**Six-axis arc welding robot arm, floor mounted**

**Who needs it**
- Builders of welding cells, who bolt the arm into their own cell and add torch, wire feeder and cabinet.
- They weld frames and brackets in two shifts and want a small arm that their own fitters can keep running.

**Work**
- Payload 6 kg, its centre up to 80 mm in front of the tool flange.
- Reach 1,400 mm, from the base axis to the wrist centre.
- The arm also carries an 8 kg wire feeder and holds a torch hose that pulls with 50 N.
- Travel: base ±150°, forearm roll ±140°, wrist tilt ±100°.
- Speed: 125°/s on the three main axes and 270°/s on the wrist axes, from rest in 0.25 s.
- Repeatability ±0.1 mm.

**Safety and service**
- Every axis holds its load when power fails.
- A full-speed overrun of a main axis must leave the structure sound. The repair is done in the cell.
- The moving cables in the base wear. They must be changed without lifting the arm off.
- No motor cable may hang outside the forearm, near the arc.

**Fits**
- Tool side: ISO 9409-1-40-4-M6.
- Bed plate: four M16 threads on a 270 mm square.
- 220 V servo cabinet, standing apart.
- Protection IP40 or better.
- Mass at most 180 kg; it is placed by crane.

**Business**
- 300 arms a year.
- Works cost at most €8,500 an arm.
- We are a machine shop that buys its castings. No single tool may cost over €8,000, and two fitters build each arm.

# The design

**1. What the load asks of each axis**

The wrist centre must come 1,400 mm from the base axis. I put the shoulder 170 forward and 420 up, the elbow 570 further on, and the forearm 140 above the elbow and 645 long: 170 + 570 + √(140² + 645²) = 1,400 mm. The flange face lies 118 beyond.

My mass estimates are 31 kg for the upper arm, 17 for the elbow, 11 for the forearm and 3 for the wrist. With the arm level, the worst holding torques are:
- J2: 9.81 × (31×0.25 + 17×0.6 + 11×0.95 + 3×1.25 + 6×1.43 + 8×0.58) + 50×0.64 ≈ 477 N m, the last term being the hose's pull at its bracket
- J3: about 125 N m
- J5: 9.81 × (6×0.198 + 3×0.05) ≈ 13 N m

**2. A plain serial arm, without link or balancer**

A parallel link would move the J3 motor and reducer, about 8 kg, down to the shoulder. That saves 8 × 0.57 × 9.81 ≈ 45 N m at J2 and costs a rod, a lever and their bearings. A balancer would relieve J2 too, but a 600 N m reducer already holds the 477. Both lose.

**3. Drives**

Two-shift work means that holding torque must stay under the rated value. Each rating below is the lesser of motor × ratio × efficiency and the reducer's own limit.

| Axis | Ratio | Rated / peak, N m | Speed, °/s |
|---|---|---|---|
| J1 | 120 | 305 / 915 | 158 |
| J2 | 161 | 600 / 1,500 | 143 |
| J3 | 126 | 245 / 612 | 228 |
| J4 | 2 × 50 | 33 / 98 | 342 |
| J5 | 100 | 28 / 57 | 300 |
| J6 | 50 | 16 / 34 | 504 |

- J1 is hardest to start. At full reach the inertia is about 65 kg m², so 158°/s in 0.25 s takes 65 × 2.76 / 0.25 ≈ 720 N m of its 915.
- J2 needs about 477 + 48 × 2.5 / 0.25 ≈ 957 N m of its 1,500.
- J3's motor runs closest to its limit: 38 × 126 = 4,790 of 5,000 rpm.
- J1 to J3 get cycloidal reducers, whose main bearings also carry the joints. J4 to J6 get lighter strain-wave units.
- J1 and J2 share a reducer size, J1 and J3 a motor type, and J4 to J6 a 150 W motor. This serves the cost aim.
- Every motor has a brake. At J2 it holds 8 × 161 = 1,288 N m.

**4. Iron below the elbow, aluminium above it**

A kilogram at the wrist centre costs J2 12 N m, so the elbow, forearm and wrist castings are A356. Base, turret and upper arm are ductile iron. It is over twice as stiff as aluminium and cheap by weight, and the 180 kg limit allows it.

The upper arm is an open channel, 114 wide just above its lower hub and narrowing upward. It casts without a core and takes the conduit under a flat cover. A closed tube would resist twist better but needs a core.

The elbow's throat is 37 thick and 83 wide. At J3's peak it sees 612,000 / (83 × 37² / 6) ≈ 32 MPa, and about 42 in its 8 mm radius. A356-T6 endures some 60, but the model doesn't set the temper yet.

**5. A slim wrist with its motors behind it**

A motor placed straight on the J5 axis would add 105 mm of motor on one side, just where the torch enters corners. I lay the J5 and J6 motors across the fork, 252 and 147 mm behind the axis, with a belt under each side cover. The wrist is then 2 × (62 + 0.8 + 24) ≈ 174 mm wide. J6's drive continues through a cross shaft on the J5 axis and a pair of mitre gears.

**6. A second bearing at J4**

When J3's brake closes on a downward move, the forearm loads J4 with an estimated 510 N m. The hollow reducer's own bearing allows 258. A 70 × 100 × 13 crossed roller bearing, good for 390, goes ahead of it. Each then takes about 240, and their side forces the rest. A shim keeps them from pushing on each other.

**7. Cables that turn with the joints**

- **Base:** twelve leads roll round J1 in a 40 × 30 chain. Its fixed end lies behind the connector plate. Its moving end comes to a side hatch at J1 = −165°, so the harness comes out with the arm in place.
- **Arm:** one 36 mm conduit runs from turret to elbow.
- **Forearm:** four leads pass J4 through a 24 mm bore and lie in a coil inside the neck. J4's ±155° winds and unwinds the coil, so no twist reaches a plug.

**8. Stops that are spent in an overrun**

Rubber stops would survive, but their force rises as they are squeezed, so for the same energy and travel it peaks about twice as high. I use cheap metal parts that deform:
- **J1:** an 18 mm mild steel pin, met at about 166°. It bends at about 13 kN × 0.165 m ≈ 2.1 kN m. The arm's 65 × 2.76² / 2 ≈ 250 J push it some 19 mm over; whether it still catches in its groove must be worked out, or the pin made thicker.
- **J2:** two aluminium cups, 2° past each limit. Each folds at about 18.5 kN and takes 150 J, and the 40 J or so that gravity adds, in some 10 mm.
- **J3:** two smaller cups. Each folds at about 10 kN and takes 100 J, and gravity's 15 or so, in some 12 mm.

**9. Making 300 a year**

- **Castings:** sand casting, with 1.2° draft and 2.5 mm allowance on machined faces. Permanent moulds for pieces this large would break the €8,000 tool limit. One wrist cover pattern serves both sides.
- **Turned pieces:** adapter, motor mount, J4 rings and hub, trunnion, shaft, flange, guide tube, pin and cups. The links are centred on pilots, and seven dowels clock their main joints.
- **Sheet:** laser-cut from four stock thicknesses, 1.9 to 6.35 mm. Only the feeder bracket, conduit saddle and socket holder are bent.
- **Gaskets:** 1 mm NBR, squeezed to 0.8.
- **Bought:** motors, reducers, belts, pulleys, gears, bearings, seals, connectors, chain and screws.

**10. Assembly**

1. Bolt down the base; fit stop pin, J1 reducer and chain shelf.
2. Lower the turret with its adapter; fit the J1 mount and motor, then the J2 drive.
3. Bolt on the upper arm with its cups, then the elbow with the J3 reducer.
4. Add the J3 motor, J4 unit and second bearing, then the J4 motor; tighten its belt and fit the hub.
5. Build fork, tilt body and wrist drives on the bench, tighten their belts by the slotted motor plates, and add the neck with the wrist leads coiled in it; bolt the neck to the hub.
6. Feed in the base and arm harnesses, grease, set the zeros, close the covers and glue on the lifting plate.

For service, the battery changes from outside, and the belts lie under the wrist and elbow covers.

**11. Check against the brief**

- Payload and reach: met, 6 kg at 1,400 mm; J2 holds 477 of 600 N m with feeder and hose on.
- Feeder and hose: met, by a drilled plate and a bracket on the elbow. The hose bends the bracket to 50 × 88 / (50 × 4.76² / 6) ≈ 23 MPa, the feeder its plate to 4; S235 yields at 235.
- Travel: met; base ±165°, roll ±155°, tilt −120° to +130°.
- Speed: met, at least 143°/s and 300°/s. The 0.25 s start is calculated for J1 and J2 only; J3 to J6 must be worked out, and all tested.
- Repeatability: to be tested. ±0.1 mm at full reach is 15 arc-seconds at J1, and the open upper arm is the doubtful part. Its twist and the reducers' lost motion must be worked out first.
- Holding without power: met by six brakes: 1,288 N m over J2's 477, 1,008 over J3's 125, 48 over J5's 13.
- Overrun: to be tested; the forces of pin and cups are calculated only, and the stress in J2's lugs and dog is still to be. For repair in the cell, cups unscrew; a bent pin is sawn off under the turret and changed through the connector opening.
- Base cables: met, through connector opening and hatch.
- Forearm cables: met, all inside. The open leads, to the J1 to J3 motors, end at the elbow or below it.
- Tool flange, bed plate and 220 V: met.
- IP40: to be tested. The upper arm's channel stays open round its unbroken conduit.
- Mass: met by estimate. I aimed at 151 kg; the links add up to about 160 of 180.
- Volume: met in method; every process suits 300 a year.
- Works cost: not costed. Sand patterns, shared drives and flat sheet serve it; quotes must settle it.
- Tool limit and two fitters: not costed; patterns instead of moulds, and a wrist built on the bench, serve them. Pattern prices and a timed build must show both.

Trade-offs and open points:
- The conduit bends tightly at the elbow, so it must be a type made for a 45 mm radius. None is chosen yet.
- J4 to J6 have no hard stops. An overrun of J4 could tear the wrist leads, so a stop must be added there.
- J4's own bearing has little in hand: 240 of 258 N m, on an estimate, doesn't show that it holds. The load's split must be worked out, or a larger unit fitted.
- The arm may be lifted by its three eyes in one pose only: J2 40° back, forearm upright. In another, or on three equal slings, it could tip, as the eyes sit at different heights; so a plate on the cable box's cover, just below one eye, shows this pose, which the brakes hold, and the length of each sling from eye to hook. With the hook over the calculated centre of mass these are √(995² + 103²) ≈ 1,000 mm at the rear eye, √(886² + 86²) ≈ 890 at the cable box and √(822² + 125²) ≈ 830 beside the J2 motor. The pose is cut out of the plate; the lettering is etched and not drawn. Before release a trial lift must prove both pose and lengths.
- Reducer and bearing ratings, and life in two shifts, must be confirmed before ordering.

design.py (build123d, millimetres) builds the pieces and their assembly, and ends with product, the parts list, where each made piece names the folder of its shop programs. Its other words: bodies: what moves as one, the first standing still; joins: how the copies of a body hold; joints: a tree, each at 0 in the pose drawn; couples: gears, screws, belts and cables; cables: drawn only; order: each copy with the way it comes from, and how far; show: about six seconds of the product at work; stands: false if it is held, hung or bolted down; mounted: what a wall, door or bench holds; yearly: how many are made in a year; spec: the ratings, loads, sizes and flows of such a product; drives: what moves each axis; tools: tool points with their payload. Part 1 of 5:

FILE: design.py
"""Six-axis arc welding robot: 6 kg at 1,400 mm. Cycloidal reducers at J1 to J3, belts and strain-wave units at J4 to J6."""
import math
from collections import namedtuple
from functools import cache

from build123d import *


# ---------------------------------------------------------------- axes
BED = 22  # the foot's height: its anchor screws go into the welding cell's bed plate
SHOULDER_X, SHOULDER_Z = 170, 420  # J2 from the foot of J1
ARM_LENGTH = 570  # J2 to J3
ELBOW_OFFSET = 140  # J3 to the forearm's axis
FOREARM_LENGTH = 645  # along J4 to the wrist centre
FLANGE_X = 118  # wrist centre to the tool flange's face
LEAN, RISE, ROLL, TILT = 31, 40, -4, 82

STILL = Pos(0, 0, BED)
SHOULDER = STILL * Pos(SHOULDER_X, 0, SHOULDER_Z) * Rot(0, -LEAN, 0)
ELBOW = SHOULDER * Pos(0, 0, ARM_LENGTH) * Rot(0, LEAN - RISE, 0) * Pos(0, 0, ELBOW_OFFSET)
FOREARM = ELBOW * Rot(ROLL, 0, 0)
FORK = FOREARM * Pos(FOREARM_LENGTH, 0, 0)
WRIST = FORK * Rot(0, TILT, 0)

# ---------------------------------------------------------------- shop standards
DRAFT = 1.2  # degrees, on all sand castings
STOCK = 2.5  # machining allowance
LEAD_IN = 0.5  # chamfer of bores and spigots
PLAY = 0.04  # a pilot is this much under its bore
WIDE_PLAY = 0.1  # the same, in the milled bores of the turret and the forearm neck
PRESS = 0.03  # a pressed pin's hole is this much under it
PITCH = {3: 0.5, 4: 0.7, 5: 0.8, 6: 1, 8: 1.25, 10: 1.5, 12: 1.75, 16: 2}
CLEAR = {3: 3.4, 4: 4.5, 5: 5.5, 6: 6.6, 8: 9, 10: 11, 16: 18}
HEAD = {3: 5.5, 4: 7, 5: 8.5, 6: 10, 8: 13, 10: 16, 16: 24}  # ISO 4762
KEY = {3: 2.5, 4: 3, 5: 4, 6: 5, 8: 6, 10: 8, 16: 14}
SINK = {3: 6.5, 4: 8, 5: 10, 6: 11, 8: 15, 10: 18, 16: 33}
THIN, MEDIUM, THICK, HEAVY = 1.9, 3.04, 4.76, 6.35  # stock sheet
GASKET, GASKET_GAP = 1, 0.8  # the rubber sheet under the covers, free and as squeezed
SCREW_BOSS = 15  # behind a cover's screw
DOWEL, SMALL_DOWEL = (6, 16), (3, 10)  # ISO 2338: they clock the links on their pilots
DOWEL_SLOT = 7  # length of the radial slot that takes a carrier's dowel: the pilot alone centres the link, and the slot's flanks clock it
ZERO_PIN, SMALL_ZERO_PIN = 8, 4  # the fitter's pins, which pass through both links of J1 to J3 at 0, and of J5 at 90 down
NOTCH = (3.175, 5, 1.5)  # width, length, depth: the fitter's stepped blade drops into a pair of them when J4 or J6 is at 0

# ---------------------------------------------------------------- bought drives, all sizes
Motor = namedtuple("Motor", "frame corner pilot spigot pcd screw flange stator brake cap_d cap shaft reach socket")
MOTOR_110 = Motor(110, 146, 95, 3, 130, 8, 10, 110, 46, 82, 34, 19, 40, 23)
MOTOR_100 = Motor(100, 134, 95, 3, 115, 8, 10, 84, 40, 74, 31, 19, 40, 23)
MOTOR_40 = Motor(40, 54, 30, 2.5, 46, 4, 5, 52, 30, 38, 18, 8, 25, 12)
Cycloid = namedtuple("Cycloid", "d flange pilot below above pcd screw carrier face out_pcd out_screw out_count")
CYCLOID_60 = Cycloid(183, 24, 152, 22, 40, 168, 8, 128, 48, 102, 10, 12)
CYCLOID_25 = Cycloid(133, 22, 113, 16, 38, 123, 5, 94, 46, 72, 8, 12)
CASE_SCREWS = 12
CARRIER_PILOT = 4  # how far a carrier stands in its link
SLEEVE_D, PINION_D = 35, 20  # input gears
INPUT_SEAL = (35, 52, 7)  # DIN 3760: shaft, bore, width
CORD, CORD_GROOVE = 2.5, (3.4, 2)  # O-rings: cord, groove width and depth
Wave = namedtuple("Wave", "d flange pcd screw count body below face out_d out_pcd out_screw out_count")
# Two crossed roller bearings of like stiffness carry the forearm: the J4 unit's own, which allows 258 N m, and one ahead of it, which allows 390.
# The forearm asks 85 N m standing and 510 when J3's brake closes on a downward move; each bearing then takes 240, and their side forces the rest
WAVE_J4 = Wave(115, 9, 102, 4, 12, 90, 27.5, 21, 76, 57, 4, 12)  # hollow unit, size 25
WAVE_J4_BORE, WAVE_J4_SHAFT, WAVE_J4_HUB, WAVE_J4_END, WAVE_J4_PCD = 29, 35, 42, 33.5, 35.5
J4_BEARING, J4_SHIM = (70, 100, 13), (70.1, 78, 0.5)  # bore, outside, width; the shim is chosen so that neither bearing pushes on the other
WAVE_J5 = Wave(82, 7, 76, 3, 8, 70, 0, 30, 52, 31, 4, 6)  # flat unit with input shaft, size 20
WAVE_J6 = Wave(79, 12, 71, 4, 6, 48, 31, 37, 42, 33, 3, 8)  # sealed cup unit with input shaft, size 17: its painted flange and bearing case are the nose's two steps
BELT_PITCH, BELT_WIDTH = 3, 9  # HTD 3M
Belt = namedtuple("Belt", "driver driven teeth")
BELT_J4, BELT_J5, BELT_J6 = Belt(24, 48, 78), Belt(24, 24, 192), Belt(24, 24, 122)
PULLEY_HUB, PULLEY_HUB_D, PULLEY_FLANGE, PULLEY_FACE = 7.5, 22, 1.2, 10.3
PULLEY_LENGTH = PULLEY_HUB + 2 * PULLEY_FLANGE + PULLEY_FACE
BELT_MIDDLE = PULLEY_HUB + PULLEY_FLANGE + PULLEY_FACE / 2
Key = namedtuple("Key", "wide long deep")  # DIN 6885 A: width and height, length, depth in the shaft
MOTOR_KEY, PULLEY_KEY, GEAR_KEY = Key(6, 25, 3.5), Key(3, 18, 1.8), Key(3, 12, 1.8)  # 3 wide in a shaft of 8, as 40-frame servo motors and their pulleys are sold
SMALL_SHAFT, GRUB = 8, (4, 6)  # each small hub is keyed, and has one set screw on its key and one square to that
MITRE_MODULE, MITRE_TEETH, MITRE_BACK, MITRE_FACE, MITRE_HUB = 1.5, 20, 28, 6, 20
MITRE_KEY_Z, MITRE_GRUB_Z = 21, 24
MITRE_SHIM = (8.05, 14, 0.5)  # bore, outside, thickness: chosen to set the mesh
CONDUIT, POWER_LEAD, LEAD = 36, 8, 5
PLUG_HOLE = 40  # a grommet's hole, which passes an M23 elbow plug on its lead
GEAR_RING = (6.2, 10, 1)  # DIN 7603: bore, outside, thickness

# ---------------------------------------------------------------- base
FOOT, FOOT_CORNER, FOOT_HEIGHT, ANCHOR_SQUARE = 326, 38, 18, 270
DRUM_R, DRUM_WALL, DRUM_TOP = 157, 8, 139
BASE_FLOOR, PEDESTAL_R, J1_SEAT = 14, 94, 80
CHAMBER_FLOOR, CHAMBER_WEB = 40, 10  # grease room under the J1 reducer
BOX_BACK, BOX_WIDTH, BOX_TOP, BOX_WALL, BOX_BLEND = -220, 160, 113, 13, 20
STOP_R, STOP_PIN, STOP_SEAT, STOP_BOSS = 165, (18, 68), 30, 38
STOP_GROOVE, STOP_ANGLE = (20, 13), 14
HATCH_Y, HATCH_X, HATCH_WIDTH, HATCH_Z, HATCH_RIM = 159, -19, 138, (22, 133), 13  # in the drum's far side, for changing the chain
J1_ZERO_ANGLE, J1_ZERO_BOSS = 158, 20
CHAIN_R, FIXED_END_ANGLE, CHAIN_ANGLE, CHAIN_PAD = 121, 205, 270, 16  # the harness's chain round J1: its fixed end lies behind the connector plate, and its moving end comes to the hatch at J1 = -165
CHAIN_WIDTH, CHAIN_HEIGHT, CHAIN_END, CHAIN_FLOOR, CHAIN_HOLES = 40, 30, 36, 2, 24

# ---------------------------------------------------------------- turret
DISC_R, DISC_UNDER, DISC_TOP = 180, 140, 160
WIPER_R, WIPER_GROOVE, WIPER_HEIGHT = 151, (3.97, 3), 4.6  # a felt ring under the disc, which wipes the drum's rim
ADAPTER_D, ADAPTER_FLANGE, ADAPTER_BOSS, ADAPTER_TOP, ADAPTER_PCD = 198, 16, 140, 170, 178
CABLE_BOX = [(-120, 162), (112, 162), (112, 256), (70, 283), (-60, 283), (-120, 221)]  # x, z
CABLE_BOX_FACE, CABLE_BOX_BACK, CABLE_BOX_WALL = -161, -58, 7
BOX_BOSS_LENGTH = 18  # behind each screw of its cover
WELL_R = 73  # room round the J1 motor
J2_DRUM_R, J2_DRUM_NEAR, J2_DRUM_FAR = 99, -74, 92
J2_SEAT, J2_MOTOR_FACE, J2_RECESS = -33, 20, 166
NECK_BACK, NECK_FRONT, NECK_KNEE, NECK_NEAR, NECK_FAR = 74, 112, 222, -38, 88
RIB_Y, RIB_TOE, RIB_ROUND = (34, 58), 142, 6
# The J2 stop: a dog on the arm's hub carries two aluminium cups, which meet the drum's lugs 2 degrees past each limit and fold in an overrun. A folded cup is changed
LUG_R, LUG_LENGTH, LUG_SPAN, TOP_LUG = 120, 46, 15, 88
LUG_ROUNDS = (8, 3)  # the smaller one is on the flank that a cup meets, which is flat under the cup's whole rim
LOW_LUG, J2_STOP_R, J2_STOP_Y = 308, 110, -62
J2_BUFFER_D, J2_BUFFER_LENGTH, J2_BUFFER_BORE, J2_BUFFER_FLOOR = 17, 23, 13.5, 3
EYE_AT = (8, -92)
# Lifting: with J2 40 back and the forearm upright, the centre of mass is 50 inside each side of the three eyes' triangle, and slings of 1,000 mm at the rear eye, 890 at the near and 830 at the far one hold the hook over it, clear of the arm and with 60 kg at most
FAR_EYE_AT, REAR_EYE_AT, EYE_BOSS = (46, 87, 350), (-130, -14, 176), 28
EYE_SEATS = [(-13, 13), (-18, 13), (-18, 18)]  # milled flats under the eyes' collars: where each begins and ends along x
EYE_SEAT_WIDTH, EYE_SEAT_DEPTH, EYE_SEAT_R = 32, 2, 11
HARNESS_AT, HARNESS_HOLE = (-52, -109), 50
COUPLER_AT, COUPLER_EARS = (10, -90, 212), 68  # where the base's harness plugs into the arm's

# ---------------------------------------------------------------- upper arm
ARM_INNER, ARM_PARTING, ARM_OUTER, ARM_RIM = -90, -96, -186, -134
ARM_HALF_WIDTH = [(100, 57), (500, 42)]  # height, half width
J2_HUB_R, J2_COLLAR_R, J3_HUB_R = 84, 91, 61
ARM_RAMPS = (0, 78, 532, 582)  # where the walls rise from the hubs' rims and fall again
ARM_WALL, ARM_FLOOR, HUB_FLOOR = 11, -99, -110
ARM_COVER = (116, 488)
ARM_COVER_SPOTS = [(side * x, z) for x, z in ((32, 124), (32, 290), (29, 480)) for side in (-1, 1)]
ARM_RIBS, ARM_RIB_TOP = (170, 420), -141
Dog = namedtuple("Dog", "inner outer angle span back ear tip")  # radii, angles, and y of its back, its ear's face and its tip
J2_DOG, J3_DOG = Dog(101, 124, 218, 38, -110, -80, -50), Dog(75.5, 89, 282, 30, ARM_PARTING, -84, -58)  # J2's span takes in its two cups
J2_EAR_SPAN = 28  # at its root in the hub

# ---------------------------------------------------------------- elbow
J3_DRUM_R, J3_DRUM_NEAR, J3_MOTOR_FACE, J3_SEAT = 73, -78, 34, -39
WALL_BACK, WALL_FRONT, WALL_NEAR, WALL_FAR, WALL_UNDER, WALL_TOP = 42, 72, -158, 66, -52, 68
WALL_BEVEL = (34, 26)
ELBOW_NECK_Y, NECK_TOP, NECK_CHIN, THROAT_R = (-54, 29), -60, 80, 8  # the throat is 37 thick: 42 MPa in its radius at J3's peak torque
# The J3 stop: a dog on the arm's inner face meets an aluminium cup on each of two lugs. It folds at about 10 kN, or 820 N m, and so takes an overrun at full speed, 100 J, in 10 of its 18 mm;
# the throat then sees 56 MPa, a lug 130 and the iron dog 150. A folded cup is changed
J3_STOP, J3_STOP_R, J3_ZERO_Y = 83.5, 82, -68
J3_BUFFER_D, J3_BUFFER_LENGTH, J3_BUFFER_WALL, J3_BUFFER_FLOOR = 13, 21, 1.2, 3
J3_LUG_R, J3_LUG_Y, J3_LUG_LENGTH = 90, (-77, -57), 24
J4_BOSS_R, J4_BOSS_END, J4_SEAT = 62, 108, 89
J4_MOTOR_ANGLE, BELT_POCKET, BELT_POCKET_FLOOR = 18, 40, 65
HOOD_BACK, HOOD_SIDE_BACK, HOOD_WALL, HOOD_ROUND = -80, -48, 4.5, 8
HOOD_SPOTS = [(-124, 55), (-36, 60), (-145, -40), (-62, -42), (55, 57), (57, -43)]  # y, z
SADDLE_AT, SADDLE_SLOPE, SADDLE_HOLES = (4, 2), 50, 60
FEEDER_PLATE = (-40, WALL_FRONT, -102, WALL_FAR)  # x from, to, y from, to

# ---------------------------------------------------------------- forearm and wrist
COLLAR_R, HUB_END, COLLAR_END, NECK_END = 57, 143, 165, 292
J4_CAP_R, J4_CAP_END = 61, 131
J4_BEARING_X, J4_CAP_PCD = 113, 109
TUBE_R, NECK_BORE, NECK_PCD, FLUTE_R, FLUTE_ROOT, FLUTE_START = 50, 68, 92, 22, 38, 156
NECK_SLANT, NECK_GRIP = 12, 10  # the neck's screws lean out, so that a straight driver passes the fork
NECK_PILOT, NECK_WEB, NECK_SPIGOT, FORK_PCD, LEAD_WAY = 76, 20, (36, 3), 48, 28
COVER_CENTRES, COVER_R, COVER_HEIGHT, COVER_WALL, COVER_SCREW_R = 293, 51, 24, 4, 45
FORK_SIDE, FORK_WALL, FORK_GAP, FORK_SLOT, FORK_BLEND = 62, 7, 42, -90, 6
CHEEK_SEAT, MOTOR_SEAT, PULLEY_Y = 52, 55, 60.5
COVER_SCREW_X = (-252, -147, -42)
BARREL_R, BARREL_SIDE, NOSE_R, NOSE_END = 42, 40, WAVE_J6.d / 2, 65
J6_STEP_D, J6_STEP_END, J6_FACE_PCD = 63, 100, 56
TRUNNION_SEAT, TRUNNION_D, TRUNNION_PCD, GEAR_ROOM = 30, 60, 49, 40
GEAR_INLET_X, GEAR_OUTLET_Y, J5_ZERO_R = 24, -16, 44.5
FLANGE_D, FLANGE_PCD, FLANGE_RECESS = 50, 40, 25  # ISO 9409-1-40-4-M6


# ---------------------------------------------------------------- faces and features
def top(z, x=0, y=0):
    return Plane((x, y, z), (1, 0, 0), (0, 0, 1))


def under(z, x=0, y=0):
    return Plane((x, y, z), (1, 0, 0), (0, 0, -1))


def near(y, x=0, z=0):
    return Plane((x, y, z), (1, 0, 0), (0, -1, 0))


def far(y, x=0, z=0):
    return Plane((x, y, z), (1, 0, 0), (0, 1, 0))


def front(x, y=0, z=0):
    return Plane((x, y, z), (0, 1, 0), (1, 0, 0))


def rear(x, y=0, z=0):
    return Plane((x, y, z), (0, -1, 0), (-1, 0, 0))


def polar(r, angle):
    return r * math.cos(math.radians(angle)), r * math.sin(math.radians(angle))


def ring(pcd, count, start=0):
    return [polar(pcd / 2, start + k * 360 / count) for k in range(count)]


def grid(u, v):
    return [(a * u / 2, b * v / 2) for a in (-1, 1) for b in (-1, 1)]


def rectangle(u0, u1, v0, v1, radius):
    return [(u0, v0, radius), (u1, v0, radius), (u1, v1, radius), (u0, v1, radius)]


def sector(inner, outer, start, end, radius, x=0, z=0):
    """A lug with radial flanks, about (x, z)."""
    corners = [(*polar(inner, start),), (*polar(outer, start), radius), (*polar(outer, end), radius), (*polar(inner, end),)]
    return [(u + x, v + z, *rest) for u, v, *rest in corners]


def slope(length):
    """What the draft takes over that length."""
    return length * math.tan(math.radians(DRAFT))


def outline(corners, plane=Plane.XY):
    """A polygon through (u, v) or (u, v, radius)."""
    with BuildSketch() as sketch:
        Polygon(*[c[:2] for c in corners], align=None)
        for u, v, *radius in corners:
            if radius:
                fillet(sketch.vertices().sort_by_distance((u, v, 0))[0], radius[0])
    face = sketch.face()
    return plane * (face if face.normal_at().Z > 0 else -face)


def turned(face, corners, mode=Mode.ADD):
    """Revolves (radius, height) corners about the face's normal."""
    revolve(outline(corners, Plane(face.origin, face.x_dir, -face.y_dir)), Axis(face.origin, face.z_dir), mode=mode)


def steps(face, *rounds, mode=Mode.ADD, edge=0):
    """A stepped round on the face's normal: (diameter, from, to) each, end to end; edge chamfers its two ends."""
    corners = [p for d, a, b in rounds for p in ((d / 2, a), (d / 2, b))]
    if edge:
        (r0, a), (r1, b) = corners[0], corners[-1]
        way = math.copysign(edge, b - a)
        corners = [(r0 - edge, a), (r0, a + way), *corners[1:-1], (r1, b - way), (r1 - edge, b)]
    turned(face, [(0, corners[0][1]), *corners, (0, corners[-1][1])], mode)


def prism(face, corners, height, taper=0, mode=Mode.ADD):
    extrude(outline(corners, face), height, dir=face.z_dir, taper=taper, mode=mode)


def block(xs, ys, zs, mode=Mode.ADD):
    prism(top(zs[0]), [(xs[0], ys[0]), (xs[1], ys[0]), (xs[1], ys[1]), (xs[0], ys[1])], zs[1] - zs[0], mode=mode)


def inset(corners, by):
    """The same anticlockwise polygon, smaller all round."""
    out = []
    for before, here, after in zip(corners[-1:] + corners[:-1], corners, corners[1:] + corners[:1]):
        a, b = (Vector(here[:2]) - Vector(before[:2])).normalized(), (Vector(after[:2]) - Vector(here[:2])).normalized()
        shift = Vector(-a.Y - b.Y, a.X + b.X) * (by / (1 + a.dot(b)))
        out.append((here[0] + shift.X, here[1] + shift.Y, *[r - math.copysign(1, a.cross(b).Z) * by for r in here[2:]]))
    return out


def blend(radius, where=lambda middle: True):
    """Rounds the corners in which the last two bodies met."""
    fillet([e for e in edges(Select.NEW) if where(e @ 0.5)], radius)


def drafted(corners, y0, y1, parting=0, mode=Mode.ADD):
    """An (x, z) outline carried from y0 to y1, largest at the parting."""
    levels = [y0, parting, y1] if y0 < parting < y1 else [y0, y1]
    loft([outline(inset(corners, slope(abs(y - parting))), near(y)) for y in levels], ruled=True, mode=mode)


def flank(r, angle, y, way, parting=0, x=0, z=0):
    """The drafted flank of a sector; way 1 looks anticlockwise."""
    (u, v), (p, q) = polar(1, angle), polar(way, angle + 90)
    less = slope(abs(y - parting))
    return Plane((x + r * u - less * p, y, z + r * v - less * q), (u, 0, v), (p, math.copysign(slope(1), y - parting), q))


Bore = namedtuple("Bore", "face rounds")  # rounds: (diameter, depth from the face), each smaller and deeper than the last
Holes = namedtuple("Holes", "face spots d depth kind sink", defaults=("drill", None))  # sink: (diameter, height above the face)
Slot = namedtuple("Slot", "face wide long depth")  # about the face's origin, along its y


def tapped(face, spots, size, depth, sink=None):
    return Holes(face, spots, size, depth, "tap", sink)


def tapped_through(thickness, spots, size):
    return tapped(top(thickness), spots, size, thickness + 2.5 * PITCH[size])


def passing(face, spots, size, depth, sink=0):
    """Clearance holes from the face that the heads bear on, counterbored so high above it."""
    return Holes(face, spots, CLEAR[size], depth, "drill", (SINK[size], sink) if sink else None)


def tight(face, spot, pin=DOWEL):
    return Holes(face, [spot], pin[0] - PRESS, pin[1] / 2, "ream")


def easy(face, spot, pin=DOWEL):
    return Holes(face, [spot], pin[0] + PRESS, pin[1] / 2 + 1, "ream")


def carrier_dowel(c, angle=0):
    return polar(c.carrier / 2 - DOWEL[0], angle)


def dowel_slot(face, c, angle=0):
    """In the face that a carrier bears on, pointing at its axis."""
    return Slot(Plane(Location(face) * Pos(*carrier_dowel(c, angle)) * Rot(0, 0, angle - 90)), DOWEL[0] + PRESS, DOWEL_SLOT, DOWEL[1] / 2 + 1)


def drilled(holes):
    """Diameter and depth of the drill that goes first."""
    if holes.kind == "tap":
        return round(holes.d - PITCH[holes.d] + 0.01, 1), holes.depth + 3 * PITCH[holes.d]
    if holes.kind == "plug":
        return holes.d - 1, holes.depth
    return (round(holes.d - (0.17 if holes.d < 13 else 0.5), 1), holes.depth + 1) if holes.kind == "ream" else (holes.d, holes.depth)


PLUG_THREAD = 10  # length of the M10x1 thread in a grease port


def hole_shape(holes):
    d, depth = drilled(holes)
    wide = PLUG_THREAD if holes.kind == "plug" else holes.depth
    corners = [(0, -depth - 0.3 * d), (d / 2, -depth)] + ([(d / 2, -wide), (holes.d / 2, -wide)] if holes.kind != "drill" else [])
    if holes.sink:
        corners += [(holes.d / 2, 0), (holes.sink[0] / 2, 0), (holes.sink[0] / 2, holes.sink[1]), (0, holes.sink[1])]
    else:
        corners += [(holes.d / 2, 1), (0, 1)]
    with BuildPart() as tool:
        turned(Plane.XY, corners)
    return tool.part


def seats(face, spots, height=0):
    return [Location(face) * Pos(u, v, height) for u, v in spots]


def machine(*features):
    """Cuts bores and slots, with their lead-ins, and patterns of holes."""
    for feature in features:
        if isinstance(feature, Bore):
            corners, mouth = [(0, 0)], 0
            for d, depth in feature.rounds:
                corners += [(d / 2 + LEAD_IN, -mouth), (d / 2, -mouth - LEAD_IN), (d / 2, -depth)]
                mouth = depth
            turned(feature.face, corners + [(0, -mouth)], Mode.SUBTRACT)
        elif isinstance(feature, Slot):
            for more, depth, taper in ((0, feature.depth, 0), (2 * LEAD_IN, LEAD_IN, 45)):
                with BuildSketch() as slot:
                    SlotOverall(feature.long + more, feature.wide + more, rotation=90)
                extrude(feature.face * slot.face(), depth, dir=-feature.face.z_dir, taper=taper, mode=Mode.SUBTRACT)
        else:
            tool = hole_shape(feature)
            add([place * tool for place in seats(feature.face, feature.spots)], mode=Mode.SUBTRACT)


def level(face, size=1000):
    """Faces off all that stands above the plane."""
    prism(face, [(-size, -size), (size, -size), (size, size), (-size, size)], 20, mode=Mode.SUBTRACT)


def pierce(spots, d, thickness):
    with Locations(*[(u, v, thickness) for u, v in spots]):
        Hole(d / 2, thickness)


def notch(face):
    """A zero mark in a round face; the plane touches it at its edge, with x along its axis."""
    wide, long, deep = NOTCH
    with BuildSketch() as slot:
        SlotOverall(2 * long, wide)
    extrude(face * slot.face(), deep, dir=-face.z_dir, mode=Mode.SUBTRACT)


def belt_centres(belt):
    r1, r2 = (n * BELT_PITCH / (2 * math.pi) for n in belt[:2])
    rest = belt.teeth * BELT_PITCH - math.pi * (r1 + r2)
    return (rest + math.sqrt(rest ** 2 - 8 * (r1 - r2) ** 2)) / 4


# ================================================================ base
J1_UNIT = top(J1_SEAT)
PLATE_FACE = rear(BOX_BACK, z=BOX_TOP / 2)
PLATE_SPOTS = [(u, v) for u in (-72.5, 72.5) for v in (-44, 0, 44)]
ANCHORS = passing(top(FOOT_HEIGHT - 3), grid(ANCHOR_SQUARE, ANCHOR_SQUARE), 16, FOOT_HEIGHT, sink=5)
FLOOR_DOWELS = Holes(under(0), ring(250, 4, 60), 8, BASE_FLOOR + 2, "ream")  # they hold the casting on the mill; two opposite ones take dowels in the bed
J1_BORE = Bore(J1_UNIT, [(CYCLOID_60.pilot, CYCLOID_60.below + 2)])
J1_CASE_THREADS = tapped(J1_UNIT, ring(CYCLOID_60.pcd, CASE_SCREWS, 15), 8, 18)
PLATE_THREADS = tapped(PLATE_FACE, PLATE_SPOTS, 5, 8)
HATCH_FACE, HATCH_HEIGHT = far(HATCH_Y, HATCH_X, sum(HATCH_Z) / 2), HATCH_Z[1] - HATCH_Z[0]
HATCH_SPOTS = [(u * (HATCH_WIDTH - HATCH_RIM) / 2, v * (HATCH_HEIGHT / 2 - 10)) for u in (-1, 1) for v in (-1, 0, 1)]
HATCH_THREADS = tapped(HATCH_FACE, HATCH_SPOTS, 5, 8)
HATCH_WINDOW = rectangle(HATCH_RIM - HATCH_WIDTH / 2, HATCH_WIDTH / 2 - HATCH_RIM, HATCH_RIM - HATCH_HEIGHT / 2, HATCH_HEIGHT / 2 - HATCH_RIM, 10)
BOX_WINDOW = rectangle(BOX_WALL + 2 - BOX_WIDTH / 2, BOX_WIDTH / 2 - BOX_WALL - 2, BOX_WALL + 0.5 - BOX_TOP / 2, BOX_TOP / 2 - BOX_WALL - 1, 8)
BASE_EARTH_THREAD = tapped(top(BASE_FLOOR + 8), [(-104, 66)], 4, 8, sink=(20, 3))  # spot-faced, and masked when painting
BONDING_THREAD = tapped(top(FOOT_HEIGHT - 2), [(-106, 148)], 6, 10, sink=(14, 3))  # likewise, for the earth strap of the welding cell
STOP_BORE = Holes(top(BOX_TOP - 1, -STOP_R), [(0, 0)], STOP_PIN[0], STOP_SEAT + 2, "ream", (STOP_PIN[0] + 1, 5))
STOP_FOOT = BOX_TOP - STOP_SEAT
STOP_SCREW = passing(rear(-STOP_R - STOP_BOSS / 2, z=STOP_FOOT + 9), [(0, 0)], 6, STOP_BOSS / 2)
BASE_ZERO = Holes(top(DRUM_TOP), [polar(STOP_R, J1_ZERO_ANGLE)], ZERO_PIN, 12, "ream")
CHAIN_SPOTS = [(0, side * CHAIN_HOLES / 2) for side in (-1, 1)]
FIXED_END_THREADS = tapped(Plane(Rot(0, 0, FIXED_END_ANGLE - CHAIN_ANGLE) * Location(top(CHAIN_PAD, *polar(CHAIN_R, CHAIN_ANGLE)))), CHAIN_SPOTS, 5, 9.5)
J1_INLET = Holes(rear(-PEDESTAL_R - 1, z=CHAMBER_FLOOR + 9), [(0, 0)], 10, 24, "plug")


def spare_chain_pad():
    """Leaves the pad of the chain's fixed end standing in a room."""
    prism(FIXED_END_THREADS.face.offset(-8), rectangle(-12, 12, 1 - CHAIN_WIDTH / 2, CHAIN_WIDTH / 2 - 1, 5), 8, DRAFT, Mode.SUBTRACT)


@cache
def base_outside():
    inner = DRUM_R - DRUM_WALL - slope(DRUM_TOP)
    with BuildPart() as base:
        prism(top(-STOCK), [(x, y, FOOT_CORNER) for x, y in ((-FOOT / 2, -FOOT / 2), (FOOT / 2, -FOOT / 2), (FOOT / 2, FOOT / 2), (-FOOT / 2, FOOT / 2))], FOOT_HEIGHT + STOCK, DRAFT)
        fillet(base.faces().sort_by(Axis.Z)[-1].edges(), 2)
        turned(Plane.XY, [(0, 5), (DRUM_R + 3.2, 5), (DRUM_R + 3.2, FOOT_HEIGHT), (DRUM_R, FOOT_HEIGHT, 3), (DRUM_R - slope(DRUM_TOP - FOOT_HEIGHT), DRUM_TOP + STOCK), (0, DRUM_TOP + STOCK)])
        with BuildPart():  # connector box, swept into the drum
            back, half = BOX_BACK - STOCK - slope(BOX_TOP), BOX_WIDTH / 2 + slope(BOX_TOP)
            with BuildSketch(top(-STOCK)) as plan:
                Circle(DRUM_R - 0.5)
                Polygon((back, -half), (0, -half), (0, half), (back, half), align=None)
                fillet(plan.vertices().filter_by_position(Axis.X, -DRUM_R, -DRUM_R / 2), BOX_BLEND)
            extrude(amount=BOX_TOP + STOCK, taper=DRAFT)
            fillet([e for e in edges().group_by(Axis.Z)[-1] if e.center().X > BOX_BACK + 5], 4)
        blend(3, lambda p: p.Z > 0)
        half, face = HATCH_WIDTH / 2 + slope(HATCH_Z[1]), HATCH_Y + STOCK + slope(HATCH_Z[1])  # pad of the hatch, and boss of the zero hole
        prism(top(-STOCK), [(HATCH_X - half, PEDESTAL_R), (HATCH_X + half, PEDESTAL_R), (HATCH_X + half, face, 5), (HATCH_X - half, face, 5)], HATCH_Z[1] + STOCK, DRAFT)
        prism(top(BOX_TOP - 6).rotated((0, 0, J1_ZERO_ANGLE)), rectangle(DRUM_R - 20, STOP_R + J1_ZERO_BOSS / 2, -J1_ZERO_BOSS / 2, J1_ZERO_BOSS / 2, 9), DRUM_TOP + STOCK - BOX_TOP + 6, DRAFT)
        with BuildPart(mode=Mode.SUBTRACT):  # the harness's room round the pedestal, and the reducer's seat
            high, seat, bore = DRUM_TOP + 10, J1_SEAT + STOCK, CYCLOID_60.pilot / 2 - STOCK
            turned(Plane.XY, [(0, CHAMBER_FLOOR), (bore - 1, CHAMBER_FLOOR, 3), (bore, seat), (PEDESTAL_R, seat), (PEDESTAL_R + 2, BASE_FLOOR, 5), (inner - 1, BASE_FLOOR, 5), (inner + 2.5, high), (0, high)])
            spare_chain_pad()
            turned(top(0, *BASE_EARTH_THREAD.spots[0]), [(0, 5), (9.4, 5), (9, BASE_FLOOR + 10), (0, BASE_FLOOR + 10)], Mode.SUBTRACT)
    return base.part


@cache
def base_cores():
    with BuildPart() as window:
        prism(rear(-LUG_R + 8, z=BOX_TOP / 2), BOX_WINDOW, 140)
        spare_chain_pad()
        half = STOP_BOSS / 2  # the stop pin's boss hangs from the roof
        prism(rear(half - STOP_R), [(-half, STOP_FOOT, 5), (half, STOP_FOOT, 5), (half + STOP_SEAT, BOX_TOP), (-half - STOP_SEAT, BOX_TOP)], STOP_BOSS, mode=Mode.SUBTRACT)
    with BuildPart() as hatch:
        prism(HATCH_FACE.offset(-50), HATCH_WINDOW, 85)
    with BuildPart() as hollow:
        turned(Plane.XY, [(0, -25), (76, -25), (78, -STOCK), (74, CHAMBER_FLOOR - CHAMBER_WEB, 8), (0, CHAMBER_FLOOR - CHAMBER_WEB)])
    return window.part, hatch.part, hollow.part


def make_base():
    with BuildPart() as base:
        add(base_outside())
        add(list(base_cores()), mode=Mode.SUBTRACT)
        for face in (under(0), top(DRUM_TOP), PLATE_FACE):
            level(face)
        block((-FOOT / 2, FOOT / 2), (HATCH_Y, FOOT), (HATCH_Z[0] - 1, DRUM_TOP), Mode.SUBTRACT)
        steps(J1_UNIT, (2 * PEDESTAL_R + 6, 0, STOCK + 1), mode=Mode.SUBTRACT)
        machine(J1_BORE, J1_CASE_THREADS, ANCHORS, FLOOR_DOWELS, PLATE_THREADS, HATCH_THREADS, BASE_EARTH_THREAD, J1_INLET)
        machine(BONDING_THREAD, STOP_BORE, STOP_SCREW, BASE_ZERO, FIXED_END_THREADS)
    return base.part


# ================================================================ turret
J2_UNIT = near(J2_SEAT, SHOULDER_X, SHOULDER_Z)
J2_MOUTH = near(J2_DRUM_NEAR, SHOULDER_X, SHOULDER_Z)
J2_MOTOR = far(J2_MOTOR_FACE, SHOULDER_X, SHOULDER_Z)
BOX_COVER_SPOTS = [(-112, 170), (104, 170), (-112, 218), (104, 244), (-56, 275), (58, 275)]
J2_CHAMBER = J2_SEAT + CYCLOID_60.below + 6
J2_BORE = Bore(J2_MOUTH, [(CYCLOID_60.d + 2, J2_SEAT - J2_DRUM_NEAR), (CYCLOID_60.pilot, J2_SEAT - J2_DRUM_NEAR + CYCLOID_60.below + 2)])
J2_MOTOR_BORE = Bore(J2_MOTOR, [(MOTOR_110.pilot, MOTOR_110.spigot + 1), (INPUT_SEAL[1], MOTOR_110.spigot + 10), (44, J2_MOTOR_FACE - J2_CHAMBER + 1)])
J2_CASE_THREADS = tapped(J2_UNIT, ring(CYCLOID_60.pcd, CASE_SCREWS, 15), 8, 18)
J2_MOTOR_THREADS = tapped(J2_MOTOR, ring(MOTOR_110.pcd, 4, 45), 8, 13)
J2_INLET = Holes(J2_MOTOR, [(-66, 0)], 10, J2_MOTOR_FACE - J2_CHAMBER + 1, "plug")
ADAPTER_BORE = Bore(under(DISC_UNDER), [(ADAPTER_BOSS, ADAPTER_TOP - DISC_UNDER)])
ADAPTER_THREADS = tapped(under(DISC_UNDER), ring(ADAPTER_PCD, 12, 15), 8, 12)
ADAPTER_DOWEL_AT = (ADAPTER_PCD / 2, 0)
TURRET_DOWEL = easy(under(DISC_UNDER), ADAPTER_DOWEL_AT)
GROOVE_ENDS = [Bore(under(DISC_UNDER, *polar(STOP_R, side * STOP_ANGLE)), [(STOP_GROOVE[0] + 0.5, STOP_GROOVE[1] + 0.5)]) for side in (-1, 1)]
DISC_ZERO = Holes(under(DISC_UNDER + STOP_GROOVE[1], *BASE_ZERO.spots[0]), [(0, 0)], ZERO_PIN, 11, "ream")
MOVING_END_THREADS = tapped(under(DISC_UNDER, *polar(CHAIN_R, CHAIN_ANGLE)), CHAIN_SPOTS, 5, FIXED_END_THREADS.depth)
BOX_FLOOR = CABLE_BOX[0][1] + CABLE_BOX_WALL - 1
HARNESS_BORE = Bore(under(DISC_UNDER, *HARNESS_AT), [(HARNESS_HOLE + 4, 2.5), (HARNESS_HOLE, BOX_FLOOR - DISC_UNDER + 3)])  # the grommet's lip lies sunk in it
BOX_COVER_THREADS = tapped(near(CABLE_BOX_FACE), BOX_COVER_SPOTS, 4, 10)
J2_ZERO_AT = polar((J2_DRUM_R + LUG_R) / 2, TOP_LUG + LUG_SPAN / 2)
LUG_ZERO = Holes(J2_MOUTH, [J2_ZERO_AT], ZERO_PIN, LUG_LENGTH - 1, "ream")
EYE_TOPS = [(*EYE_AT, CABLE_BOX[3][1] + slope(EYE_AT[1] - CABLE_BOX_FACE)), *((x, y, z - slope(abs(y))) for x, y, z in (FAR_EYE_AT, REAR_EYE_AT))]  # as cast
EYE_FACES = [top(z - EYE_SEAT_DEPTH, x, y) for x, y, z in EYE_TOPS]
EYE_THREADS = [tapped(face, [(0, 0)], 10, 20) for face in EYE_FACES]
LEAD_FACE = far(CABLE_BOX_BACK, -78, 206)  # the J1 and J2 leads leave here
COUPLER_THREADS = tapped(near(COUPLER_AT[1], COUPLER_AT[0], COUPLER_AT[2]), ring(COUPLER_EARS, 2, 90), 4, 9)
BOX_ROOM = [(x, z, 8) for x, z in inset(CABLE_BOX, CABLE_BOX_WALL - 1)]
BEVEL_FOOT, BEVEL_HEAD = (Vector(x, 0, z) for x, z in CABLE_BOX[2:4])
BEVEL = Plane((BEVEL_FOOT + BEVEL_HEAD) / 2, (0, 1, 0), Vector(0, 1, 0).cross(BEVEL_HEAD - BEVEL_FOOT))  # the box's front bevel, which the conduit's notch breaks
NOTCH_DEPTH, NOTCH_WIDTH = 48, 44
TURRET_CLIP_THREAD = tapped(near(-116), [(89, 225)], 6, 11)


def conduit_notch(start):
    end, half = CABLE_BOX_FACE + NOTCH_DEPTH, NOTCH_WIDTH / 2
    return [(start, -half), (end, -half, half - 1), (end, half, half - 1), (start, half)]


def neck_outline(toe_x, toe_z):
    """From the toe up along the tangent of the shoulder drum."""
    reach = math.hypot(SHOULDER_X - toe_x, SHOULDER_Z - toe_z)
    angle = math.degrees(math.atan2(toe_z - SHOULDER_Z, toe_x - SHOULDER_X) + math.acos((J2_DRUM_R - 1) / reach))
    x, z = polar(J2_DRUM_R - 1, angle)
    return [(toe_x, toe_z), (SHOULDER_X + x, SHOULDER_Z + z), (SHOULDER_X, SHOULDER_Z)]


def stop_lug(start, rounds):
    face = J2_DRUM_NEAR - STOCK
    a, b, c, d = (corner[:2] for corner in sector(J2_DRUM_R - 10, LUG_R + 2, start, start + LUG_SPAN, 0, SHOULDER_X, SHOULDER_Z))
    drafted([a, (*b, rounds[0]), (*c, rounds[1]), d], face, face + LUG_LENGTH)


@cache
def turret_outside():
    low = DISC_TOP - 8
    knee, tangent, centre = neck_outline(NECK_FRONT + 3, NECK_KNEE)
    with BuildPart() as turret:
        with BuildPart():  # disc
            steps(Plane.XY, (2 * DISC_R, DISC_UNDER - 10, DISC_TOP + 7))
            drafted(rectangle(-200, 200, DISC_UNDER - 2 - slope(DISC_R), DISC_TOP - 1 + slope(DISC_R), 8), -DISC_R - 1, DISC_R + 1, mode=Mode.INTERSECT)
            fillet([e for e in edges() if e.geom_type != GeomType.LINE and e.center().Z > low], 4)
        with BuildPart():  # neck and its rib
            drafted([(NECK_BACK, low), (knee[0], low), (*knee, 20), tangent, centre, (NECK_BACK, SHOULDER_Z)], NECK_NEAR, NECK_FAR)
            with BuildPart():
                drafted([(NECK_BACK + 10, low), *neck_outline(RIB_TOE, low)], *RIB_Y)
                fillet([e for e in edges() if e.center().X > RIB_TOE and e.length > 2 * J2_DRUM_R], RIB_ROUND)
        blend(5)
        drafted([(-70, low), (NECK_BACK + 10, low), (NECK_BACK + 10, 370), (-70, DISC_TOP + 14, 10)], WELL_R, NECK_FAR - 1)  # gusset
        with BuildPart():  # cable box
            drafted([(x, z, 7) for x, z in inset([(x, z - 3 * (z < 200)) for x, z in CABLE_BOX], slope(CABLE_BOX_FACE))], CABLE_BOX_FACE - STOCK, CABLE_BOX_BACK)
            fillet(faces().sort_by(Axis.Y)[-1].edges(), 5)
        wall, floor = CABLE_BOX[1][0] - slope(CABLE_BOX_FACE), DISC_TOP - 1.2 + slope(DISC_R)  # cove between its front and the disc, which runs on to the neck
        drafted([(wall - 8, low), (wall + 7, low), (wall + 7, floor), (wall - 0.2, floor, 3), (wall - 0.2, floor + 12), (wall - 8, floor + 12)], -126, NECK_NEAR + 3)
        drafted([(NECK_BACK + 1, low), (NECK_FRONT + 2, low), (NECK_FRONT + 2, NECK_KNEE + 1, 4), (NECK_BACK + 1, NECK_KNEE + 1)], CABLE_BOX_BACK - 5, NECK_NEAR + 5)
        with BuildPart():  # shoulder drum, with the lugs of the J2 stop
            ends = J2_DRUM_NEAR - STOCK, J2_DRUM_FAR
            turned(far(0, SHOULDER_X, SHOULDER_Z), [(0, ends[0]), (J2_DRUM_R + slope(ends[0]), ends[0]), (J2_DRUM_R, 0), (J2_DRUM_R - slope(ends[1]), ends[1], 7), (0, ends[1])])
            stop_lug(TOP_LUG, LUG_ROUNDS)
            blend(3, lambda p: 1 < p.Y - ends[0] < LUG_LENGTH - 1)
        blend(5, lambda p: abs(p.Y - NECK_NEAR) < 0.1)
        stop_lug(LOW_LUG, LUG_ROUNDS[::-1])
        (x, y, z), half = FAR_EYE_AT, EYE_BOSS / 2  # bosses of the far eye, on the gusset, and of the rear eye
        drafted([(x - half - 2, z - 70, 10), (NECK_BACK + 6, z - 70, 4), (NECK_BACK + 6, z, 4), (x - half - 2, z, 3)], y - half - 1, y + half)
        x, y, z = REAR_EYE_AT
        drafted([(x - half - 2, low), (x + half + 2, low), (x + half + 2, z, 3), (x - half - 2, z, 3)], y - half, y + half)
    return turret.part


@cache
def turret_cores():
    """The rooms of the drum, the cable box, the motor well and the neck."""
    with BuildPart() as drum:
        r1, r2, r3 = CYCLOID_60.d / 2 + 1 - STOCK, CYCLOID_60.pilot / 2 - STOCK, J2_RECESS / 2
        turned(far(0, SHOULDER_X, SHOULDER_Z), [(0, J2_DRUM_NEAR - 30), (r1 - 1, J2_DRUM_NEAR - 30), (r1, J2_SEAT - STOCK, 3), (r2, J2_SEAT - STOCK), (r2, J2_CHAMBER, 3), (19, J2_CHAMBER),
                                                (19, J2_MOTOR_FACE + STOCK), (r3 + 2, J2_MOTOR_FACE + STOCK, 3), (r3 + 3, J2_DRUM_FAR + 30), (0, J2_DRUM_FAR + 30)])
    with BuildPart() as box:
        prism(near(CABLE_BOX_BACK - CABLE_BOX_WALL), BOX_ROOM, CABLE_BOX_BACK - CABLE_BOX_FACE + 25)
        steps(top(0), (2 * (WELL_R + CABLE_BOX_WALL), 0, 300), mode=Mode.SUBTRACT)
        for x, z in BOX_COVER_SPOTS:  # bosses of the cover's screws
            steps(near(CABLE_BOX_FACE, x, z), (SCREW_BOSS, -BOX_BOSS_LENGTH, 40), mode=Mode.SUBTRACT)
        steps(top(0, *EYE_AT), (24, CABLE_BOX[3][1] - 22, 300), mode=Mode.SUBTRACT)
        steps(near(0, *TURRET_CLIP_THREAD.spots[0]), (18, 0, -TURRET_CLIP_THREAD.face.origin.Y), mode=Mode.SUBTRACT)
        prism(COUPLER_THREADS.face.offset(-30), rectangle(-9, 9, -60, COUPLER_EARS / 2 + 8, 6), 30, mode=Mode.SUBTRACT)
        prism(BEVEL.offset(-14), conduit_notch(CABLE_BOX_FACE - 20), 20)
        steps(LEAD_FACE, (PLUG_HOLE, -CABLE_BOX_WALL - 2, 0))
    with BuildPart() as well:
        steps(top(0), (ADAPTER_BOSS - 2 * STOCK, DISC_UNDER - 35, DISC_TOP - 1), (2 * WELL_R, DISC_TOP - 1, 320))
    with BuildPart() as neck:
        prism(near(NECK_FAR + 25), [(NECK_BACK + 13, 226, 5), (NECK_BACK + 26, 226, 5), (176, 308, 5), (122, 318, 20), (NECK_BACK + 13, 340, 5)], NECK_FAR - NECK_NEAR + 13)
    return drum.part, box.part, well.part, neck.part


def make_turret():
    with BuildPart() as turret:
        add(turret_outside())
        add(list(turret_cores()), mode=Mode.SUBTRACT)
        level(under(DISC_UNDER))
        level(near(CABLE_BOX_FACE, z=DISC_TOP + 140), 140)
        steps(J2_MOUTH, (2 * LUG_R + 8, 0, STOCK + 1), mode=Mode.SUBTRACT)
        steps(J2_MOTOR, (J2_RECESS, 0, STOCK + 2), mode=Mode.SUBTRACT)
        machine(J2_BORE, J2_MOTOR_BORE, J2_CASE_THREADS, J2_MOTOR_THREADS, J2_INLET, ADAPTER_BORE, ADAPTER_THREADS, TURRET_DOWEL, HARNESS_BORE)
        for r, (wide, deep), start in ((STOP_R, STOP_GROOVE, STOP_ANGLE), (WIPER_R, WIPER_GROOVE, 0)):
            section = [(r + side * wide / 2, DISC_UNDER + z) for side, z in ((-1, 0), (1, 0), (1, deep), (-1, deep))]
            revolve(outline(section, Plane(Rot(0, 0, start) * Location(near(0)))), Axis.Z, 360 - 2 * start, mode=Mode.SUBTRACT)
        for (x, y, z), (start, end) in zip(EYE_TOPS, EYE_SEATS):
            section = [(start - EYE_SEAT_R, 0, EYE_SEAT_R), (end + EYE_SEAT_R, 0, EYE_SEAT_R), (end + EYE_SEAT_R, EYE_SEAT_R + 1), (start - EYE_SEAT_R, EYE_SEAT_R + 1)]
            prism(near(y + EYE_SEAT_WIDTH / 2, x, z - EYE_SEAT_DEPTH), section, EYE_SEAT_WIDTH, mode=Mode.SUBTRACT)
        machine(*GROOVE_ENDS, DISC_ZERO, MOVING_END_THREADS, BOX_COVER_THREADS, LUG_ZERO, *EYE_THREADS, COUPLER_THREADS, TURRET_CLIP_THREAD)
    return turret.part


# ================================================================ upper arm: origin on J2, z along the arm
J2_HUB_FACE = J2_SEAT - CYCLOID_60.face + CARRIER_PILOT
J3_HUB_FACE = J3_SEAT - CYCLOID_25.face + CARRIER_PILOT
J2_PILOT = Bore(far(J2_HUB_FACE), [(CYCLOID_60.carrier, CARRIER_PILOT)])
J3_PILOT = Bore(far(J3_HUB_FACE, z=ARM_LENGTH), [(CYCLOID_25.carrier, CARRIER_PILOT)])
J2_BOLTS = passing(near(HUB_FLOOR + 9), ring(CYCLOID_60.out_pcd, CYCLOID_60.out_count, 15), 10, 22, sink=12)
J3_BOLTS = passing(near(HUB_FLOOR + 7, z=ARM_LENGTH), ring(CYCLOID_25.out_pcd, CYCLOID_25.out_count, 15), 8, 20, sink=10)
HUB_OUTLETS = Holes(near(HUB_FLOOR), [(0, 0), (0, ARM_LENGTH)], 10, 25, "plug")
ARM_COVER_THREADS = tapped(near(ARM_OUTER), ARM_COVER_SPOTS, 5, 10)
ARM_CLIP_THREADS = tapped(near(ARM_RIB_TOP), [(20, z) for z in ARM_RIBS], 6, 10)
ARM_SLOTS = [dowel_slot(pilot.face.offset(-CARRIER_PILOT), c) for pilot, c in ((J2_PILOT, CYCLOID_60), (J3_PILOT, CYCLOID_25))]
ARM_ZERO = Holes(far(ARM_INNER), [(J2_ZERO_AT[0], -J2_ZERO_AT[1])], ZERO_PIN, ARM_INNER - ARM_FLOOR + 1.5, "ream")

J3_ZERO = Plane(Rot(0, -J3_DOG.angle, 0) * Location(front(0, J3_ZERO_Y)))  # this pin points at J3, through the dog and the drum's wall
DOG_ZERO = Holes(Plane(Pos(0, 0, ARM_LENGTH) * Location(J3_ZERO.offset(polar(J3_DOG.outer, J3_DOG.span / 2)[0]))), [(0, 0)], ZERO_PIN, 15, "ream")
J2_STOPS = [(J2_DOG.angle + way * J2_DOG.span / 2, way) for way in (-1, 1)]  # where each cup's rim lies, and the way that it looks
J2_BUFFER_THREADS = [tapped(flank(J2_STOP_R, angle, J2_STOP_Y, way, ARM_PARTING, *polar(way * J2_BUFFER_LENGTH, angle - 90)), [(0, 0)], 4, 8.5) for angle, way in J2_STOPS]


def j2_dog_corners(r):
    """Where the dog's flanks cross that radius: each lies a cup's length behind the cup's rim, and parallel to it."""
    return [polar(r, angle - way * math.degrees(math.asin(J2_BUFFER_LENGTH / r))) for angle, way in J2_STOPS]


def arm_half_width(z):
    (z0, w0), (z1, w1) = ARM_HALF_WIDTH
    return w0 + (w1 - w0) * (z - z0) / (z1 - z0)


def arm_outline(by, y):
    """Two hubs and the tapered bar between them, smaller all round by so much."""
    with BuildSketch() as sketch:
        Circle(J2_HUB_R - by)
        with Locations((0, ARM_LENGTH)):
            Circle(J3_HUB_R - by)
        Polygon(*[(side * (arm_half_width(z) - by), z) for side, z in ((-1, 0), (1, 0), (1, ARM_LENGTH), (-1, ARM_LENGTH))], align=None)
        fillet(sketch.vertices().filter_by_position(Axis.Y, 20, ARM_LENGTH - 20), 70 + by)
    return near(y) * sketch.face()


@cache
def arm_casting():
    outer = ARM_OUTER - STOCK
    with BuildPart() as arm:
        loft([arm_outline(slope(ARM_PARTING - y), y) for y in (ARM_PARTING, outer - 1)], ruled=True)
        a, b, c, d = ARM_RAMPS
        prism(front(-100), [(ARM_PARTING, -100), (ARM_PARTING, ARM_LENGTH + 100), (ARM_RIM, ARM_LENGTH + 100), (ARM_RIM, d, 30), (outer, c, 30), (outer, b, 50), (ARM_RIM, a, 50), (ARM_RIM, -100)], 200, mode=Mode.INTERSECT)
        fillet([e for e in arm.edges() if max(v.Y for v in e.vertices()) < ARM_RIM + 1 and abs(e.start_point().X + e.end_point().X) + abs(e.start_point().Z - e.end_point().Z) > 0.1 or e.center().Z < -50 and e.center().Y < ARM_RIM + 1 or e.center().Z > ARM_LENGTH + 30 and e.center().Y < ARM_RIM + 1], 5)
        loft([arm_outline(by, y) for by, y in ((0, ARM_PARTING), (0.5, ARM_INNER - 2.5), (3, ARM_INNER))], ruled=True)
        turned(far(0), [(0, ARM_PARTING - 8), (J2_COLLAR_R - 0.3, ARM_PARTING - 8, 3), (J2_COLLAR_R, ARM_PARTING), (J2_COLLAR_R - 0.5, J2_HUB_FACE + STOCK), (0, J2_HUB_FACE + STOCK)])
        turned(far(0, z=ARM_LENGTH), [(0, ARM_PARTING - 6), (J3_HUB_R + 2.7, ARM_PARTING - 6, 2), (J3_HUB_R + 3, ARM_PARTING), (J3_HUB_R + 2.5, J3_HUB_FACE + STOCK), (0, J3_HUB_FACE + STOCK)])
        dog = J2_DOG  # dogs of the stops: an ear, and a finger that reaches over the drum
        root = [polar(J2_HUB_R - 6, dog.angle + way * J2_EAR_SPAN / 2) for way in (-1, 1)]
        for (first, last), start, end in ((root, dog.back, dog.ear), (j2_dog_corners(dog.inner), dog.ear, dog.tip)):
            drafted([first, *((*corner, 2) for corner in j2_dog_corners(dog.outer)), last], start, end, ARM_PARTING)
        dog = J3_DOG
        for inner, start, end in ((J3_HUB_R - 6, dog.back, dog.ear), (dog.inner, dog.ear, dog.tip)):
            drafted(sector(inner, dog.outer, dog.angle - dog.span / 2, dog.angle + dog.span / 2, 1.5, z=ARM_LENGTH), start, end, ARM_PARTING)
        for pilot in (J2_PILOT, J3_PILOT):  # grease pockets behind the input gears
            turned(pilot.face, [(0, -CARRIER_PILOT - 6), (19, -CARRIER_PILOT - 6, 3), (20, STOCK + 1), (0, STOCK + 1)], Mode.SUBTRACT)
        with BuildPart(mode=Mode.SUBTRACT):  # the cable channel
            loft([arm_outline(by, y) for by, y in ((ARM_WALL + 8, ARM_FLOOR), (ARM_WALL + 4.5, ARM_FLOOR - 3.5), (ARM_WALL + 2, outer - 1))], ruled=True)
            for z, r in ((0, J2_HUB_R), (ARM_LENGTH, J3_HUB_R)):  # thicker floors under the bolt circles
                turned(near(0, z=z), [(0, 90), (r + 4, 90), (r - 6, -HUB_FLOOR, 5), (0, -HUB_FLOOR)], Mode.SUBTRACT)
            for z in ARM_RIBS:
                prism(near(ARM_PARTING), [(-70, z - 8), (70, z - 8), (70, z + 8), (-70, z + 8)], ARM_PARTING - ARM_RIB_TOP - 3, DRAFT, Mode.SUBTRACT)
                prism(near(ARM_PARTING), [(11, z - 8.5, 8), (70, z - 8.5), (70, z + 8.5), (11, z + 8.5, 8)], ARM_PARTING - ARM_RIB_TOP, DRAFT, Mode.SUBTRACT)
            for x, z in ARM_COVER_SPOTS:
                root, tip = math.copysign(70, x), x - math.copysign(8.5, x)
                prism(near(ARM_PARTING), [(root, z - 8.5), (root, z + 8.5), (tip, z + 8.5, 8), (tip, z - 8.5, 8)], ARM_PARTING - outer + 2, DRAFT, Mode.SUBTRACT)
    return arm.part


def make_upper_arm():
    with BuildPart() as arm:
        add(arm_casting())
        level(near(ARM_OUTER))
        for pilot, r in ((J2_PILOT, J2_COLLAR_R), (J3_PILOT, J3_HUB_R + 3)):
            steps(pilot.face, (2 * r + 4, 0, STOCK + 1), mode=Mode.SUBTRACT)
        machine(J2_PILOT, J3_PILOT, J2_BOLTS, J3_BOLTS, HUB_OUTLETS, ARM_COVER_THREADS, ARM_CLIP_THREADS, *ARM_SLOTS, ARM_ZERO, DOG_ZERO, *J2_BUFFER_THREADS)
    return arm.part


# ================================================================ elbow: origin on J4 above J3, x along the forearm
J3_UNIT = near(J3_SEAT, z=-ELBOW_OFFSET)
J3_MOTOR = far(J3_MOTOR_FACE, z=-ELBOW_OFFSET)
J4_UNIT = front(J4_SEAT)
J4_CENTRES = belt_centres(BELT_J4)
J4_BELT_PLANE = Plane((WALL_BACK, *polar(J4_CENTRES, 180 - J4_MOTOR_ANGLE)), (0, *polar(1, -J4_MOTOR_ANGLE)), (1, 0, 0))  # on the motor's axis, x toward J4
BELT_ROOM = rectangle(-BELT_POCKET / 2 - 8, J4_CENTRES - 10, -BELT_POCKET / 2, BELT_POCKET / 2, 10)  # it also clears the tips of the motor's screws, wherever the plate is slid
PLATE_SLOTS = [(0, -31), (0, 31)]
J3_BORE = Bore(near(J3_DRUM_NEAR, z=-ELBOW_OFFSET), [(CYCLOID_25.d + 1, J3_SEAT - J3_DRUM_NEAR), (CYCLOID_25.pilot, J3_SEAT - J3_DRUM_NEAR + CYCLOID_25.below + 2)])
J3_MOTOR_BORE = Bore(J3_MOTOR, [(MOTOR_100.pilot, MOTOR_100.spigot + 1), (INPUT_SEAL[1], MOTOR_100.spigot + 10), (44, 21)])
J3_CASE_THREADS = tapped(J3_UNIT, ring(CYCLOID_25.pcd, CASE_SCREWS, 15), 5, 14.5)
J3_MOTOR_THREADS = tapped(J3_MOTOR, ring(MOTOR_100.pcd, 4, 45), 8, 17)
J3_INLET = Holes(under(-ELBOW_OFFSET - J3_DRUM_R), [(0, 0)], 10, 28, "plug")
J4_BORE = Bore(front(J4_BOSS_END), [(WAVE_J4.d + 1, J4_BOSS_END - J4_SEAT), (WAVE_J4.body, J4_BOSS_END - WALL_BACK + 1)])
J4_CASE_THREADS = tapped(J4_UNIT, ring(WAVE_J4.pcd, WAVE_J4.count), WAVE_J4.screw, 12.5)
J4_PLATE_THREADS = tapped(J4_BELT_PLANE.reverse(), PLATE_SLOTS, 5, 11)
HOOD_BOLTS = passing(front(WALL_FRONT - 8), HOOD_SPOTS, 5, WALL_FRONT - WALL_BACK - 6, sink=9)
FEEDER_SPOTS = [(57, -86), (57, -8), (57, 36)]
FEEDER_THREADS = tapped(top(WALL_TOP), FEEDER_SPOTS, 6, 13)
BRACKET_SPOTS = [(55, 28), (55, 4)]
BRACKET_THREADS = tapped(far(WALL_FAR), BRACKET_SPOTS, 6, 13)
HOLDER_SPOTS = [(8, 50), (20, 50)]  # y, z
HOLDER_THREADS = tapped(rear(WALL_BACK), [(-y, z) for y, z in HOLDER_SPOTS], 4, 9)
J3_STOPS = [(J3_DOG.angle - way * (J3_STOP + J3_DOG.span / 2), way) for way in (1, -1)]  # where the dog's flank meets each buffer, and the way that this looks
J3_LUG_FACES = [Plane(Location(near(sum(J3_LUG_Y) / 2, z=-ELBOW_OFFSET)) * Rot(0, 0, angle) * Pos(J3_STOP_R, -way * J3_BUFFER_LENGTH) * Rot(-way * (90 - DRAFT), 0, 0)) for angle, way in J3_STOPS]
J3_BUFFER_THREADS = [tapped(face, [(0, 0)], 4, 10.5) for face in J3_LUG_FACES]
ELBOW_ZERO = Holes(Plane(Pos(0, 0, -ELBOW_OFFSET) * Location(J3_ZERO.offset(J3_DRUM_R + slope(J3_ZERO_Y)))), [(0, 0)], ZERO_PIN, 7, "ream")


def j3_lug(k, more=0):
    """The outline, at the parting, of the lug that carries a J3 buffer; more enlarges it all round."""
    (angle, way), face = J3_STOPS[k], J3_BUFFER_LENGTH + slope(sum(J3_LUG_Y) / 2)
    back, (cos, sin) = face + J3_LUG_LENGTH, polar(1, angle)
    corners = [(J3_DRUM_R - 12, face), (J3_DRUM_R - 26, back), (J3_LUG_R - 6, back, 5), (J3_LUG_R + 2, face, 3)]
    return inset([(u * cos + way * v * sin, u * sin - way * v * cos - ELBOW_OFFSET, *radius) for u, v, *radius in corners[::way]], -more)
